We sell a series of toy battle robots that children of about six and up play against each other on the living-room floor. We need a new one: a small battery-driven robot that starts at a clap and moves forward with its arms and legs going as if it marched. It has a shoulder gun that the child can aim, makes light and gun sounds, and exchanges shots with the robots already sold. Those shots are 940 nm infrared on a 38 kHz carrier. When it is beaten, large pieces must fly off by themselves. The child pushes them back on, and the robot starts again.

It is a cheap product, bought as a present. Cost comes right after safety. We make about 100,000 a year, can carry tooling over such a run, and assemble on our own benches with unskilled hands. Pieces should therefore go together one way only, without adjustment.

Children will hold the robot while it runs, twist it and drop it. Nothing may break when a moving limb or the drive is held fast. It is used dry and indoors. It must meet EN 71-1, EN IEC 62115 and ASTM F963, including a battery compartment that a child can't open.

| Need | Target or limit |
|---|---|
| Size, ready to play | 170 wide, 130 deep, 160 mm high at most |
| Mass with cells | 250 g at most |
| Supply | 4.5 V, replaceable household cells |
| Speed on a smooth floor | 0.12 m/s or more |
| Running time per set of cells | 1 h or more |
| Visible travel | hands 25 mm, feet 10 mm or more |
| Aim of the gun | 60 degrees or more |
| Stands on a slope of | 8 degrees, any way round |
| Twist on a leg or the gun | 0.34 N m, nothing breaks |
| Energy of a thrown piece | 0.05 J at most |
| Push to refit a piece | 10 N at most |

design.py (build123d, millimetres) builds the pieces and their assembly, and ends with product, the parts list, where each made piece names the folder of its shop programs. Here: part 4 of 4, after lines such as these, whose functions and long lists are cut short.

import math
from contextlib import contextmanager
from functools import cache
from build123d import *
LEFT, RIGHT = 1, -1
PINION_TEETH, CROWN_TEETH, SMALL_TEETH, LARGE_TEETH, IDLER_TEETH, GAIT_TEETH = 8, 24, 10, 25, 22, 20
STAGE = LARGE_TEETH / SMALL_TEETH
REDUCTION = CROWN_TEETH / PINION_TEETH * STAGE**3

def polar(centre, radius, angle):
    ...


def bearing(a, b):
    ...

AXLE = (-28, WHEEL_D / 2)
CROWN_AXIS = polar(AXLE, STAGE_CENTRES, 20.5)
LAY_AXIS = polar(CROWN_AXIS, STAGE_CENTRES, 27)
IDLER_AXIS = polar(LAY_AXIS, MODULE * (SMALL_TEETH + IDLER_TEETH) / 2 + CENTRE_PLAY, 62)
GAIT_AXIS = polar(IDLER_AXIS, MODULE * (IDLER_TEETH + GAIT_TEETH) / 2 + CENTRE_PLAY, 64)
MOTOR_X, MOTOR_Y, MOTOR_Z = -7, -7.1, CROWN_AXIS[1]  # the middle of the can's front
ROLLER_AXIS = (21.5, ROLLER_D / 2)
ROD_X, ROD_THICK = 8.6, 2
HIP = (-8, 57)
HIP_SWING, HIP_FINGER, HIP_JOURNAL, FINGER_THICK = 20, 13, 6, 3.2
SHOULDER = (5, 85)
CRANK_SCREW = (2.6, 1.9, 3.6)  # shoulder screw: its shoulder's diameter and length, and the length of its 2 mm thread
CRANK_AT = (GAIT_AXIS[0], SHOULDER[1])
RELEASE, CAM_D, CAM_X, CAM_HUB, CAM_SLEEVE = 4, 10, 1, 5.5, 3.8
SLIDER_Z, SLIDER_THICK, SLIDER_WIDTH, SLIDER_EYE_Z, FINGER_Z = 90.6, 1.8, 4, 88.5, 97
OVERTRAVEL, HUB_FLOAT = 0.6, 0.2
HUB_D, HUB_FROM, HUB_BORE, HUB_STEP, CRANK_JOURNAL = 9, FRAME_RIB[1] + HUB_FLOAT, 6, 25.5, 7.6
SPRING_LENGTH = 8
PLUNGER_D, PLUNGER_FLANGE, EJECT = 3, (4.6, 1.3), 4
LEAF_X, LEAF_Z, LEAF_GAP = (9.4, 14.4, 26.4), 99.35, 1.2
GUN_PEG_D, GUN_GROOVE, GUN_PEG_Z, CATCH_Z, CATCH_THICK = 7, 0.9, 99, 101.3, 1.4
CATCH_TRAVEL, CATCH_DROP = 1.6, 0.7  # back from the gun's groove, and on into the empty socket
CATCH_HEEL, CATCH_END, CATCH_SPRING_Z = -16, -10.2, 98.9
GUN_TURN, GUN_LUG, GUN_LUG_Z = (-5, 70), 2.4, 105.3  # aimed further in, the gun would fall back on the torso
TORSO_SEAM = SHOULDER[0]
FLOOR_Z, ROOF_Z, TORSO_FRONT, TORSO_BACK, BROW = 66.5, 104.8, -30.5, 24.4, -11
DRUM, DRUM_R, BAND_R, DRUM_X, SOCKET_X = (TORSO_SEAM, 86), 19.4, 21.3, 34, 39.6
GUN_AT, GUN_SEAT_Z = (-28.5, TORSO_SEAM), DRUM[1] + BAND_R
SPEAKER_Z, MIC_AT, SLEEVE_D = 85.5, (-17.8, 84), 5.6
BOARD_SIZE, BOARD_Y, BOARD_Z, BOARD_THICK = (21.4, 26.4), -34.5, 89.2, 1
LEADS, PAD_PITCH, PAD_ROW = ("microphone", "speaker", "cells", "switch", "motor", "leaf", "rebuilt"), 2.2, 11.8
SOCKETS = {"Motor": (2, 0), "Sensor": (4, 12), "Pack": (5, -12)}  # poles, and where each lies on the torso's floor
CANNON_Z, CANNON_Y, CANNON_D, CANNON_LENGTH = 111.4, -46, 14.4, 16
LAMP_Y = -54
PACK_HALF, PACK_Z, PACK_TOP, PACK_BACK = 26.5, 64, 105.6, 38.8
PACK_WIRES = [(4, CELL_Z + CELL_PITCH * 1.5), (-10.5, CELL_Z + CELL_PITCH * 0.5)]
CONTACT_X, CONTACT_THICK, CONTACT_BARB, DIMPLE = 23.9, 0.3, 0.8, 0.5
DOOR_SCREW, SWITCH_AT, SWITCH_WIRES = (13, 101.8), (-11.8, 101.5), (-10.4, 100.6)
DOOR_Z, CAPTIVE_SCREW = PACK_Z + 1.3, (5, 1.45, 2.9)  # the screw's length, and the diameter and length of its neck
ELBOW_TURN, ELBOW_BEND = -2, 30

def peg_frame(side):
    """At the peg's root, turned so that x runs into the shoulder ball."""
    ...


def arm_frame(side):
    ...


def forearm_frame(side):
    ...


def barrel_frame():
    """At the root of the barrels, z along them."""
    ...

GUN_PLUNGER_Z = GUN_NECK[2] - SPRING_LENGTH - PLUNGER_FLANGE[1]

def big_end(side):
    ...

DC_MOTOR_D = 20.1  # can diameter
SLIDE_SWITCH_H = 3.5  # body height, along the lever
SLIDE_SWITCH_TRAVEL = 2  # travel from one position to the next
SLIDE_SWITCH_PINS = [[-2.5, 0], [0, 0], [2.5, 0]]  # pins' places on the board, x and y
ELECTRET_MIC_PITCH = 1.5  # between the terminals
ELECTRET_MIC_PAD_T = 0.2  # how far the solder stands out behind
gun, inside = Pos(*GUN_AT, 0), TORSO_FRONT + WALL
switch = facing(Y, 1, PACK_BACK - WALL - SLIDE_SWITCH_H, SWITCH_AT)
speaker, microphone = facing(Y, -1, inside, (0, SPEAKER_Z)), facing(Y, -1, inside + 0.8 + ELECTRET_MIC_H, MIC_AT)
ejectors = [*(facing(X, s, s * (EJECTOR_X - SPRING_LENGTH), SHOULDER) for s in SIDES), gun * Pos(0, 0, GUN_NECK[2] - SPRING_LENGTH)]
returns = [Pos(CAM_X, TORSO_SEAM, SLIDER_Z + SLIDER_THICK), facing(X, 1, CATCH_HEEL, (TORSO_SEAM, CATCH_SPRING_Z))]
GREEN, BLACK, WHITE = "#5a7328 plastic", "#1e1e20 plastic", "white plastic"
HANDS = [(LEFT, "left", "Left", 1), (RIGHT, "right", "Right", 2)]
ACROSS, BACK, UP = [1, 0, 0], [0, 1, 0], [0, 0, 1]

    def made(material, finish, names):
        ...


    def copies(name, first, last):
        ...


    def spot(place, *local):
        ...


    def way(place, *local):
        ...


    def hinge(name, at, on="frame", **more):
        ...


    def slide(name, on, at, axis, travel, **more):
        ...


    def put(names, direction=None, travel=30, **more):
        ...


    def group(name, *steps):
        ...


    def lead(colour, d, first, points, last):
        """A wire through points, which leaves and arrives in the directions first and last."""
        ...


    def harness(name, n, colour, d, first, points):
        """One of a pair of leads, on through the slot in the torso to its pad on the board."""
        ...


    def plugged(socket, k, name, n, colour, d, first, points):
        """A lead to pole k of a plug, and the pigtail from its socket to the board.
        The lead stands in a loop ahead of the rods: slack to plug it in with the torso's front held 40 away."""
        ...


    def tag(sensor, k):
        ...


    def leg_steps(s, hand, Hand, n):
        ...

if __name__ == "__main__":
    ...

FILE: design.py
    def arm_steps(s, hand, Hand, n):
        upper, fore = arm_frame(s), forearm_frame(s)
        return [
            group(f"{hand} peg", put(f"{Hand} arm peg-1"), put(f"Clutch spring-{n + 1}", way(peg_frame(s), s, 0, 0), 12)),
            group(f"{hand} arm", put(f"Upper arm socket half-{n}"), put(f"@{hand} peg", way(upper, 0, -s, 0), 15), put(f"Upper arm pin half-{n}", way(upper, 0, -s, 0), 15),
                  put(f"{Hand} forearm inner-1", way(upper * Rot(Z=s * ELBOW_TURN), -s, 0, 0), 20), put(f"{Hand} forearm outer-1", way(fore, s, 0, 0), 20), put(f"{Hand} fist-1", way(fore, 0, -1, 0), 10),
                  *[put("Wrist tube-1", way(fore, -1, 0, 0), 10)] * (s == LEFT)),
            put(f"@{hand} arm", [s, 0, 0], 30, aside={**{name: [0, 0, 1.3] for name in SLIDER}, "Gun catch-1": [0.7, 0, 0]}),
        ]

    def hub_steps(s, hand, Hand, n):
        return [
            group(f"{hand} hub", put(f"{Hand} shoulder hub-1"), put(f"Arm plunger-{n}", [-s, 0, 0], 20), put(f"Ejector spring-{n}", [-s, 0, 0], 20), put(f"Shoulder crank-{n}", [-s, 0, 0], 15)),
            put(f"@{hand} hub", FORWARD, 20),
        ]

    MOTOR = "small brushed DC motor 130, 6 V, 12500 rpm"
    MOTOR_NM, MOTOR_RPM = 0.0007, 7000  # running on 4.5 V; stalled it gives 0.0027 N m
    EFFICIENCY, CLUTCH_NM = 0.6, 0.03  # of the gear train, and where the axle's clutch slips
    SWITCH = "slide switch SPDT, 8.5 x 3.7, 2 mm travel, lever 4"
    SPEAKER = "small loudspeaker 20 x 4, 8 ohm, 0.5 W"
    MICROPHONE = "electret microphone capsule 4 x 1.5, solder pads, -42 dB"
    LEAF = "miniature leaf switch, normally open, 17 mm"
    PART_SWITCH = "miniature leaf switch, normally open, 13.5 mm"
    STEEL_CONTACT = {"material": "steel", "finish": "nickel"}
    RIGHTWARD, FORWARD, DOWN = [-1, 0, 0], [0, -1, 0], [0, 0, -1]
    BURST = {"release cam": -180}
    SLIDER = ["Latch slider-1", "Release rod-1", "Slider screw-1", *copies("Arm latch", 1, 2)]

    product = {
        "name": "TekForce Jungle battle mech",
        "yearly": 100000,
        "pieces": {
            **made("ABS", GREEN, "Torso front, Torso back, Chest, Knee plate, Upper arm pin half, Upper arm socket half, Wrist tube"),
            **made("ABS", GREEN, ", ".join(f"{Hand} {name}" for _, _, Hand, _ in HANDS for name in ("leg outer", "leg inner", "foot", "forearm outer", "forearm inner", "fist"))),
            **made("ABS", BLACK, "Base shell, Base lid, Wheel, Pelvis front, Pelvis back, Cannon hood, Cannon body, Backpack, Battery door"),
            **made("ABS", BLACK, "Gun front, Gun back, Gun pedestal, Gun stay, Barrels, Muzzle"),
            **made("ABS", "#c4c6ca paint", "Cannon head"),
            **made("PC", "#ff0a0a plastic", "Window"),
            **made("TPE", "#1e1e20 rubber", "Tyre, Microphone sleeve"),
            **made("acetal (POM)", BLACK, "Roller, Hip spindle"),
            **made("acetal (POM)", GREEN, "Left shoulder hub, Right shoulder hub, Left arm peg, Right arm peg"),
            **made("acetal (POM)", WHITE, "Motor pinion, Crown gear, Compound gear, Axle gear, Clutch hub, Clutch collar, Idler, Gait gear, Eccentric, Release cam"),
            **made("acetal (POM)", WHITE, "Lay wheel, Lay pinion, Clutch plate, Clutch carrier"),
            **made("acetal (POM)", WHITE, "Left rod, Right rod, Release rod, Shoulder crank, Arm plunger, Gun plunger, Latch slider, Arm latch, Gun catch"),
            **made("cold-heading steel C10C", "steel", "Front axle, Rear axle, Gear shaft, Lay shaft, Idler shaft, Gait shaft, Hip axle"),
            **made("spring steel", "steel", "Spring, Ejector spring, Clutch spring, Gait clutch spring"),
            "Wrap spring": {"folder": "wrap_spring", "material": "spring steel", "finish": "steel", "flexible": True},
            **made("FR4", "green", "Board"),
            **{f"{name} screw": {"bought": "TAPPING 2x6"} for name in ("Base", "Pelvis", "Hip", "Leg", "Slider", "Board", "Gun")},
            **{f"{name} screw": {"bought": "TAPPING 2.3x7"} for name in ("Torso", "Chest", "Backpack")},
            "Crank screw": {"bought": "shouldered tapping screw 2 x 3.6, shoulder 2.6 x 1.9", "material": "steel", "finish": "zinc steel", "grams": 0.25,
                            "threads": [{"male": True, "d": 2, "pitch": -0.6, "from": [0, 0, -CRANK_SCREW[1]], "to": [0, 0, -sum(CRANK_SCREW[1:])]}]},
            "Door screw": {"bought": "captive screw M2 x 5, cross-recessed pan head, necked shank", "material": "steel", "finish": "zinc steel", "grams": 0.2,
                           "threads": [{"male": True, "d": 2, "pitch": 0.4, "from": [0, 0, -CAPTIVE_SCREW[2]], "to": [0, 0, -CAPTIVE_SCREW[0]]}]},
            "Door screw retainer": {"bought": "retaining washer for M2 screws, nylon, 4 x 1.55 x 0.4", "material": "PA6", "finish": "white plastic", "grams": 0.005, "flexible": True},
            "Door nut": {"bought": "ISO4032 M2"},
            "Cell": {"bought": "CELL AAA"},
            "Bridge contact": {"bought": "AAA battery contact, plate and spring, double", **STEEL_CONTACT},
            "Plus contact": {"bought": "AAA battery contact, plate", **STEEL_CONTACT},
            "Minus contact": {"bought": "AAA battery contact, spring", **STEEL_CONTACT},
            "Motor": {"bought": MOTOR, "material": "steel", "finish": "zinc steel", "grams": 16.6},
            "Motor shaft": {"bought": MOTOR, "material": "steel", "finish": "steel", "grams": 0.27},
            "Switch body": {"bought": SWITCH, "material": "zinc steel", "finish": "zinc steel", "grams": 0.3},
            "Switch lever": {"bought": SWITCH, "material": "pom", "finish": "black plastic", "grams": 0.04},
            "Leaf switch block": {"bought": LEAF, "material": "PA6", "finish": "black plastic", "grams": 0.15},
            "Leaf switch blade": {"bought": LEAF, "material": "phosphor bronze", "finish": "brass", "grams": 0.03, "flexible": True},
            "Part switch block": {"bought": PART_SWITCH, "material": "PA6", "finish": "black plastic", "grams": 0.06},
            "Part switch blade": {"bought": PART_SWITCH, "material": "phosphor bronze", "finish": "brass", "grams": 0.03, "flexible": True},
            **{f"{name} {half}": {"bought": f"wire-to-wire connector {half}, keyed, {poles} poles at 1.25 mm, 1 A", "material": "PA6", "finish": "white plastic", "grams": round(grams * poles, 2)}
               for name, (poles, _) in SOCKETS.items() for half, grams in (("socket", 0.045), ("plug", 0.02))},
            "Speaker basket": {"bought": SPEAKER, "material": "zinc steel", "finish": "zinc steel", "grams": 2.4},
            "Speaker cone": {"bought": SPEAKER, "material": "paper or polyester film", "finish": "black", "grams": 0.08, "flexible": True},
            "Speaker gasket": {"bought": SPEAKER, "material": "grey board", "finish": "grey", "grams": 0.04},
            "Speaker terminals": {"bought": SPEAKER, "material": "epoxy board with solder pads", "finish": "green", "grams": 0.01},
            "Microphone can": {"bought": MICROPHONE, "material": "aluminium", "finish": "aluminium", "grams": 0.04},
            "Microphone cloth": {"bought": MICROPHONE, "material": "polyester cloth", "finish": "black", "grams": 0.001},
            "Microphone board": {"bought": MICROPHONE, "material": "glass epoxy board", "finish": "green", "grams": 0.02},
            "Microphone terminals": {"bought": MICROPHONE, "material": "tinned copper", "finish": "tin", "grams": 0.004},
            "Infrared lamp": {"bought": "infrared LED 5 mm, 940 nm, 1.3 V 30 mA 0.04 W", "material": "epoxy", "finish": "#dfe2e6 plastic", "grams": 0.3},
        },
        "bodies": {
            "frame": ["Base shell-1"],
            "motor": ["Motor shaft-1", "Motor pinion-1"],
            "crown": ["Crown gear-1"],
            "second gear": ["Compound gear-1"],
            "third gear": ["Compound gear-2"],
            "lay gear": ["Lay shaft-1", "Lay wheel-1", "Lay pinion-1", "Clutch plate-1", "Gait clutch spring-1", "Clutch carrier-1"],
            "wheels": ["Front axle-1", "Clutch hub-1", "Axle gear-1", "Clutch spring-1", "Clutch collar-1", *copies("Wheel", 1, 2), *copies("Tyre", 1, 2)],
            "rollers": ["Rear axle-1", *copies("Roller", 1, 2)],
            "idler": ["Idler-1", "Idler shaft-1"],
            "gait": ["Gait shaft-1", "Gait gear-1", "Eccentric-1", "Wrap spring-1"],
            "release cam": ["Release cam-1"],
            "slider": SLIDER,
            "catch": ["Gun catch-1"],
            "gun": ["Gun pedestal-1", "Gun front-1", "Gun back-1", "Gun stay-1", "Barrels-1", "Muzzle-1", "Ejector spring-3", *copies("Gun screw", 1, 2)],
            "gun plunger": ["Gun plunger-1"],
            "switch": ["Switch lever-1"],
            **{body: members for s, hand, Hand, n in HANDS for body, members in {
                f"{hand} rod": [f"{Hand} rod-1", f"Crank screw-{n}"],
                f"{hand} hip": [f"Hip spindle-{n}", f"Hip screw-{n}", f"{Hand} leg outer-1", f"{Hand} leg inner-1", f"Knee plate-{n}", f"{Hand} foot-1", *copies("Leg screw", 2 * n - 1, 2 * n),
                                *["Hip axle-1"] * (s == LEFT)],
                f"{hand} shoulder": [f"{Hand} shoulder hub-1", f"Shoulder crank-{n}", f"Ejector spring-{n}"],
                f"{hand} plunger": [f"Arm plunger-{n}"],
                f"{hand} arm": [f"{Hand} arm peg-1", f"Clutch spring-{n + 1}", f"Upper arm pin half-{n}", f"Upper arm socket half-{n}", f"{Hand} forearm outer-1", f"{Hand} forearm inner-1", f"{Hand} fist-1", *["Wrist tube-1"] * (s == LEFT)],
            }.items()},
        },
        "joins": [
            *([name, "Front axle-1", "press"] for name in ("Clutch hub-1", "Clutch collar-1", "Wheel-1", "Wheel-2")),
            *([name, "Lay shaft-1", "press"] for name in ("Lay wheel-1", "Clutch carrier-1")),
            *([name, "Backpack-1", "press"] for name in (*copies("Bridge contact", 1, 2), "Plus contact-1", "Minus contact-1")),
            *([name, "Torso back-1", "glue"] for name in copies("Part switch block", 1, 3)),
            *(join for name in SOCKETS for join in ([f"{name} socket-1", "Torso front-1", "glue"], [f"{name} plug-1", f"{name} socket-1", "press"])),
            *([name, "Gait shaft-1", "press"] for name in ("Gait gear-1", "Eccentric-1")),
            *([a, b, "press"] for a, b in (("Motor pinion-1", "Motor shaft-1"), ("Idler-1", "Idler shaft-1"),
                                           ("Microphone sleeve-1", "Torso front-1"), ("Microphone can-1", "Microphone sleeve-1"))),
            ["Wrap spring-1", "Eccentric-1", "clamp"],
            *([f"{a}-1", f"{b}-1", "glue"] for a, b in (
                ("Window", "Chest"), ("Cannon hood", "Chest"), ("Cannon body", "Chest"), ("Cannon head", "Cannon body"), ("Infrared lamp", "Cannon head"), ("Speaker gasket", "Torso front"),
                ("Leaf switch block", "Torso back"), ("Switch body", "Backpack"), ("Door nut", "Backpack"), ("Wrist tube", "Left forearm inner"),
                ("Gun pedestal", "Gun front"), ("Gun stay", "Gun back"), ("Barrels", "Gun front"), ("Muzzle", "Barrels"))),
            *(join for s, hand, Hand, n in HANDS for join in (
                [f"Tyre-{n}", f"Wheel-{n}", "press"], [f"Roller-{n}", "Rear axle-1", "press"], [f"Shoulder crank-{n}", f"{Hand} shoulder hub-1", "press"],
                [f"Knee plate-{n}", f"{Hand} leg outer-1", "glue"], [f"{Hand} foot-1", f"{Hand} leg outer-1", "glue"],
                [f"Upper arm pin half-{n}", f"Upper arm socket half-{n}", "glue"],
                [f"{Hand} forearm inner-1", f"Upper arm pin half-{n}", "glue"], [f"{Hand} forearm outer-1", f"{Hand} forearm inner-1", "glue"], [f"{Hand} fist-1", f"{Hand} forearm outer-1", "glue"])),
        ],
        "joints": [
            hinge("wheels", AXLE), hinge("rollers", ROLLER_AXIS), hinge("third gear", CROWN_AXIS), hinge("second gear", AXLE), hinge("crown", CROWN_AXIS),
            {"name": "motor", "type": "hinge", "on": "frame", "moves": "motor", "at": [MOTOR_X, MOTOR_Y, MOTOR_Z], "axis": BACK},
            hinge("lay gear", LAY_AXIS), hinge("idler", IDLER_AXIS), hinge("gait", GAIT_AXIS),
            hinge("release cam", GAIT_AXIS),
            slide("slider", "frame", [CAM_X, GAIT_AXIS[0], SLIDER_EYE_Z], UP, RELEASE),
            slide("catch", "frame", [CATCH_HEEL, TORSO_SEAM, CATCH_Z], ACROSS, CATCH_TRAVEL),
            {"name": "gun", "type": "turn-slide", "on": "frame", "moves": "gun", "at": [*GUN_AT, GUN_SEAT_Z], "axis": UP, "range": {"turn": list(GUN_TURN), "slide": [0, 14]},
             "comes_out": True, "after": BURST, "holds_by": "hand"},  # the ejector spring presses the peg's groove on the catch, whose friction keeps the aim
            slide("gun plunger", "gun", [*GUN_AT, GUN_PLUNGER_Z], DOWN, EJECT),
            slide("switch", "frame", spot(switch, 0, 0, SLIDE_SWITCH_H), ACROSS, SLIDE_SWITCH_TRAVEL),
            *(joint for s, hand, Hand, n in HANDS for joint in (
                hinge(f"{hand} rod", big_end(s), "gait"),
                hinge(f"{hand} shoulder", SHOULDER),
                hinge(f"{hand} hip", HIP, range=[-HIP_SWING, 0]),
                slide(f"{hand} arm", f"{hand} shoulder", [s * SOCKET_X, *SHOULDER], [s, 0, 0], 16, comes_out=True, after=BURST),
                slide(f"{hand} plunger", f"{hand} shoulder", [s * HUB_STEP, *SHOULDER], [s, 0, 0], EJECT))),
        ],
        "loops": [{"between": [f"{hand} rod", f"{hand} shoulder"], "at": [s * ROD_X, *CRANK_AT], "axis": ACROSS} for s, hand, Hand, n in HANDS],
        "couples": [
            {"follows": "third gear", "drive": "wheels", "ratio": -STAGE, "between": ["Compound gear-2", "Axle gear-1"]},
            {"follows": "second gear", "drive": "third gear", "ratio": -STAGE, "between": ["Compound gear-1", "Compound gear-2"]},
            {"follows": "crown", "drive": "second gear", "ratio": -STAGE, "between": ["Crown gear-1", "Compound gear-1"]},
            {"follows": "motor", "drive": "crown", "ratio": CROWN_TEETH / PINION_TEETH, "between": ["Motor pinion-1", "Crown gear-1"]},
            {"follows": "lay gear", "drive": "third gear", "ratio": -1 / STAGE, "between": ["Lay wheel-1", "Compound gear-2"]},
            {"follows": "idler", "drive": "lay gear", "ratio": -SMALL_TEETH / IDLER_TEETH, "between": ["Idler-1", "Lay pinion-1"]},
            {"follows": "gait", "drive": "idler", "ratio": -IDLER_TEETH / GAIT_TEETH, "between": ["Gait gear-1", "Idler-1"]},
        ],
        "followers": [
            {"joint": "slider", "between": ["Release rod-1", "Release cam-1"], "toward": -1},
            {"joint": "catch", "between": ["Gun catch-1", "Latch slider-1"], "toward": -1},
            {"joint": "gun plunger", "between": ["Gun plunger-1", "Torso back-1"], "toward": 1},
            *(follower for s, hand, Hand, n in HANDS for follower in (
                {"joint": f"{hand} hip", "between": [f"Hip spindle-{n}", f"{Hand} rod-1"], "toward": 1},
                {"joint": f"{hand} plunger", "between": [f"Arm plunger-{n}", f"{Hand} arm peg-1"], "toward": 1})),
        ],
        "stops": [
            *({"joint": f"{hand} hip", "at": at, "between": [f"Hip spindle-{n}", "Pelvis back-1"]} for s, hand, Hand, n in HANDS for at in (0, -HIP_SWING)),
            *({"joint": "gun.turn", "at": at, "between": ["Gun pedestal-1", name]} for at, name in zip(GUN_TURN, ("Torso back-1", "Torso front-1"))),
        ],
        "bends": [["Leaf switch blade-1", "Latch slider-1"], ["Part switch blade-1", "Arm plunger-1"], ["Part switch blade-2", "Arm plunger-2"], ["Part switch blade-3", "Gun catch-1"]],
        "springs": [
            {"copy": copy, "from": [seat, spot(place, 0, 0, 0)], "to": [other, spot(place, 0, 0, SPRING_LENGTH)]}
            for copy, place, (seat, other) in zip(copies("Ejector spring", 1, 3) + copies("Spring", 1, 2), ejectors + returns, (
                ("left shoulder", "left plunger"), ("right shoulder", "right plunger"), ("gun plunger", "gun"), ("slider", "frame"), ("catch", "frame")))
        ],
        "rolls": {"along": FORWARD, "wheels": [["wheels", "Tyre-1"], ["rollers", "Roller-1"]], "driven_by": "wheels"},
        "drives": [{"joint": "wheels", "by": ["Motor-1", "Motor shaft-1"], "rated": round(MOTOR_NM * REDUCTION * EFFICIENCY, 3), "peak": CLUTCH_NM, "speed": round(6 * MOTOR_RPM / REDUCTION)}],
        # One rail: 4.5 V from three AAA cells, 1 A at most, through a resettable fuse and a MOSFET that the slide switch works (leads "cells", "switch", plug "Pack").
        #   The bay's ribs keep a reversed cell off its plus contact; a diode would trip the fuse.
        #   Motor, 0.25 A running, 0.75 A stalled: DRV8837 bridge (1.8 A) with 100 nF across it, leads "motor", up the column's channel to plug "Motor".
        #   Speaker, 0.11 A, and infrared lamp, 0.03 A: a transistor each, leads "speaker" and "lamp".
        #   Microphone: a transistor stage into the controller's ADC, on a rail of its own behind 1k and 47 uF, leads "microphone".
        #   Leaf switch (the slider is up): an input, leads "leaf". Three part switches in series (arms and gun are back): an input, leads "rebuilt". Both by plug "Sensor".
        #   The red lamp and the 38 kHz receiver, which is fed through 100 ohm and 4.7 uF, sit on the board, behind the window.
        "cables": [
            *(cable for n, (s, colour) in enumerate(((1, "red"), (-1, "blue"))) for cable in plugged("Motor", n, "motor", n, colour, 0.9, ACROSS, [
                (MOTOR_X + 1, 20, MOTOR_Z + s * 0.33 * DC_MOTOR_D), *[(0, 20.1, 9), (5, 20.1, 18), (7, 19.4, 21.4)] * n, *[(3, 19.6, 21.2)] * (1 - n),
                *((7 + 1.2 * n, y, z) for y, z in ((15, 23), (10, 23.1), (7.6, 25), (7.35, 29), (7.35, 46), (7.4, 66))), (6 + n, 5.5, 71.6), (3.6 + n, -3, 73.4), (3.4 + n, -13, 77)])),
            *plugged("Pack", 0, "cells", 0, "red", 0.9, RIGHTWARD, [(CONTACT_X, 28.2, 88.6), (21.4, 27.7, 87.8), *((x, y, PACK_WIRES[0][1]) for x, y in ((18, 28.3), (7.4, 28.3), (4.4, 26.8), (4, 23.6))),
                                                                   (4, 20.6, 84), (4, 19.4, 79.6), (3, 13, 77.4), (-2, 3, 77), (-2.4, -5, 77), (-3, -14, 79)]),
            *plugged("Pack", 1, "cells", 1, "black", 0.9, ACROSS, [(-CONTACT_X, 28.2, 75), (-21.4, 27.7, 75.8), *((x, y, PACK_WIRES[1][1]) for x, y in ((-18, 28.2), (-14, 28.3), (-10.9, 26.8), (-10.5, 23))),
                                                                  (-6, 12, 75.4), (-3.6, 0, 75.8), (-4, -13, 79)]),
            *(cable for n in (0, 1) for cable in plugged("Pack", 2 + n, "switch", n, "orange", 0.7, FORWARD, [
                spot(switch, *SLIDE_SWITCH_PINS[1 + n], -3.2), (SWITCH_WIRES[0] - 0.5 + n, TORSO_BACK - 1, SWITCH_WIRES[1]), *((0.9 * n - 11.5, y, z) for y, z in ((18, 98), (13.6, 91), (13, 82))),
                (n - 7.5, 8, 77), (n - 6, 0, 77), (n - 6, -12, 79)])),
            *(cable for n in (0, 1) for cable in plugged("Sensor", n, "leaf", n, "grey", 0.7, FORWARD, [
                (LEAF_X[0] + 1.3, TORSO_SEAM - 4.5, LEAF_Z + 0.1 + LEAF_GAP * n), (9 - n, -6, 97 + n), (7 - n, -9, 90), (7 - n, -10, 83), (7 - n, -14 + n, 80)])),
            *plugged("Sensor", 2, "rebuilt", 0, "violet", 0.7, UP, [tag(0, 0), (8.3, 14, 90.6), (11.2, 12.6, 87), (11.2, 12.4, 81), (8, 9, 76.4), (6, 0, 76), (5.2, -12, 78.6)]),
            lead("violet", 0.7, UP, [tag(0, 1), (8.3, 16, 91.4), (11.4, 14.6, 87.6), (11.2, 14.8, 80), (7, 15.4, 75.6), (-2, 15.5, 76), tag(1, 0)], UP),
            lead("violet", 0.7, DOWN, [tag(1, 1), (-8, 17.7, 77.6), (-13.4, 18, 76.8), (-16.2, 18.6, 79), (-18, 19.2, 86), tag(2, 0)], UP),
            *plugged("Sensor", 3, "rebuilt", 1, "violet", 0.7, DOWN, [tag(2, 1), (-17.5, 21, 86), (-16.2, 20.6, 79), (-13.4, 19.4, 76.4), (-7, 11, 73.6), (-3.6, 0, 73.6), (-1.6, -8, 75.4), (2.2, -13, 79)]),
            *(harness("microphone", n, colour, 0.7, BACK, [spot(microphone, (n - 0.5) * ELECTRET_MIC_PITCH, 0, -ELECTRET_MIC_PAD_T), (n - 18, -23.6, 81.4), (n - 17, -25.4, 78.2), (-13, -27.4, 76.8 - 0.4 * n), (-6, -26.4, 73 + n)])
              for n, colour in enumerate(("white", "black"))),
            *(harness("speaker", n, "yellow", 0.7, BACK, [(2 * n - 1, inside + 3.3, SPEAKER_Z - 6.15), (n - 1.6, -22.2, 76.4), (n - 2, -25.2, 73 + 0.5 * n)]) for n in (0, 1)),
            *(lead(colour, 0.7, BACK, [(s * 1.25, LAMP_Y + 4, CANNON_Z), (s * 0.5, -43, CANNON_Z - 0.8), (s * 0.5, -29.4, CANNON_Z - 1), (s * 0.5, -25.9, 107.6), (s * 0.5, -26.2, 104.6), (s * 0.5, -29.4, 103.2),
                                       (s * PAD_PITCH / 2, BOARD_Y + 0.35, BOARD_Z + PAD_ROW)], (0, -0.6, -1)) for s, colour in ((LEFT, "green"), (RIGHT, "black"))),
        ],
        "order": [
            put("Base shell-1"), put("Left rod-1", RIGHTWARD),
            group("gait", put("Gait shaft-1"), put("Gait gear-1", ACROSS, 25), put("Release cam-1", RIGHTWARD, 20), put("Wrap spring-1", RIGHTWARD, 15), put("Eccentric-1", RIGHTWARD, 15)),
            group("idler", put("Idler shaft-1"), put("Idler-1", ACROSS, 15)),
            group("lay", put("Lay shaft-1"), put("Clutch carrier-1", ACROSS, 15), *(put(f"{name}-1", RIGHTWARD) for name in ("Gait clutch spring", "Clutch plate", "Lay pinion", "Lay wheel"))),
            group("gait train", put("@idler"), *(put(name, [0, *polar((0, 0), 1, bearing(IDLER_AXIS, axis))], 15) for name, axis in (("@gait", GAIT_AXIS), ("@lay", LAY_AXIS)))),
            put("@gait train", RIGHTWARD, 35), put("Gear shaft-1", RIGHTWARD),
            group("axle", put("Front axle-1"), put("Clutch hub-1", ACROSS), put("Axle gear-1", ACROSS), put("Clutch spring-1", ACROSS), put("Clutch collar-1", ACROSS)),
            put("@axle", RIGHTWARD, 45), put("Compound gear-2", RIGHTWARD), put("Compound gear-1", RIGHTWARD),
            group("motor", put(["Motor-1", "Motor shaft-1"]), put("Motor pinion-1", FORWARD, 10)), put("@motor", RIGHTWARD), put("Crown gear-1", RIGHTWARD),
            put("Right rod-1", RIGHTWARD), put("Release rod-1", UP),
            put("Base lid-1", RIGHTWARD), put(copies("Base screw", 1, 3), RIGHTWARD, 15), put("Rear axle-1", RIGHTWARD, 45),
            *(step for s, hand, Hand, n in HANDS for step in (
                put(f"Roller-{n}", [s, 0, 0], 10), group(f"{hand} wheel", put(f"Wheel-{n}"), put(f"Tyre-{n}", [-s, 0, 0], 10)), put(f"@{hand} wheel", [s, 0, 0], 10))),
            group("hips", put("Hip axle-1"), put("Hip spindle-1", ACROSS, 20), put("Hip spindle-2", RIGHTWARD, 20)),
            put("Pelvis back-1", BACK), put("@hips", FORWARD), put("Pelvis front-1", FORWARD), put(copies("Pelvis screw", 1, 2), BACK),
            group("backpack", put("Backpack-1"), put(["Switch body-1", "Switch lever-1"], FORWARD, 20), put("Door nut-1", FORWARD, 20),
                  put([*copies("Bridge contact", 1, 2), "Plus contact-1", "Minus contact-1"], BACK, 15)),
            group("slider", put("Latch slider-1"), put("Arm latch-1", ACROSS, 10), put("Arm latch-2", RIGHTWARD, 10), put("Spring-1", UP, 10)),
            group("catch", put("Gun catch-1"), put("Spring-2", ACROSS, 10)),
            # The torso's back lies open like a tray, and holds the whole burst mechanism before it meets the rods
            group("back", put("Torso back-1"), put("@backpack", BACK, 15), put(copies("Backpack screw", 1, 2), BACK, 25),
                  *(put([f"Part switch block-{k}", f"Part switch blade-{k}"], FORWARD, 25) for k in (1, 2, 3)), *(step for hand in HANDS for step in hub_steps(*hand)),
                  put("@slider", path=[[0, 0, RELEASE + OVERTRAVEL - 0.1], [0, -20, 0]]), put("@catch", FORWARD, 15), put(["Leaf switch block-1", "Leaf switch blade-1"], FORWARD, 15)),
            put("@back", BACK, 40), put("Crank screw-1", ACROSS, 35), put("Crank screw-2", RIGHTWARD, 35), put("Slider screw-1", FORWARD, 15),
            group("cannon", put("Cannon head-1"), put("Infrared lamp-1", BACK, 20), put("Cannon body-1", BACK, 15)),
            group("chest", put("Chest-1"), put("Window-1", BACK, 45), put("@cannon", UP, 15), put("Cannon hood-1", UP, 15)),
            group("front", put("Torso front-1"), put([f"Speaker {part}-1" for part in ("basket", "cone", "gasket", "terminals")], BACK, 45),
                  put("Microphone sleeve-1", BACK, 45), put([f"Microphone {part}-1" for part in ("can", "cloth", "board", "terminals")], BACK, 45),
                  put([f"{name} socket-1" for name in SOCKETS], BACK, 35), put("Board-1", FORWARD, 10), put(copies("Board screw", 1, 2), FORWARD, 10),
                  put("@chest", FORWARD, 40), put(copies("Chest screw", 1, 2), BACK, 55), put([f"{name} plug-1" for name in SOCKETS], BACK, 30)),
            put("@front", FORWARD, 40), put(copies("Torso screw", 1, 4), BACK, 40), *(put(name, BACK, 15) for name in copies("Cell", 1, 3)),
            group("door", put("Battery door-1"), put("Door screw-1", BACK, 10), put("Door screw retainer-1", FORWARD, 10)),
            put("@door", path=[[0, 10, 5]], turn={"at": [0, PACK_BACK, DOOR_Z], "axis": RIGHTWARD, "angle": 30}),
            *(step for hand in HANDS for step in leg_steps(*hand)),
            *(step for hand in HANDS for step in arm_steps(*hand)),
            group("gun case", put("Gun back-1"), put("Gun stay-1", DOWN, 10), put("Gun front-1", FORWARD, 20), put(copies("Gun screw", 1, 2), BACK)),
            group("gun", put("Gun pedestal-1"), put("Gun plunger-1", UP), put("Ejector spring-3", UP, 15), put("@gun case", UP, 15),
                  put("Barrels-1", FORWARD, 20), put("Muzzle-1", way(barrel_frame(), 0, 0, 1), 10)),
            put("@gun", UP, 25, aside={"Gun catch-1": [1, 0, 0]}),
        ],
        "show": [
            {"move": {"switch": SLIDE_SWITCH_TRAVEL}, "seconds": 0.2},
            {"light": True, "move": {"wheels": 1440}, "seconds": 2.8, "steady": True},
            {"move": {"gun.turn": 60}, "seconds": 0.7},
            {"move": {"gun.turn": 0}, "seconds": 0.6},
            {"move": {"wheels": 1080, **BURST}, "seconds": 0.6},
            {"move": {"left arm": 16, "right arm": 16, "gun.slide": 14}, "seconds": 0.6},
            {"move": {"left arm": 0, "right arm": 0, "gun.slide": 0}, "seconds": 0.6},
        ],
        "spec": {
            "size": [150, 114, 140],
            "grams": 190,
            "volts": 4.5,
            "loads": [{"joint": joint, "newton_metres": 0.34} for joint in ("left hip", "right hip", "gun.turn")],  # a child's twist, EN 71-1
            "work": [{"drive": "release cam", "by": "motor", "out": "slider", "travel": RELEASE, "newtons": 9, "rated": 55}],  # N mm at the cam, with the motor at half its stall torque
        },
    }
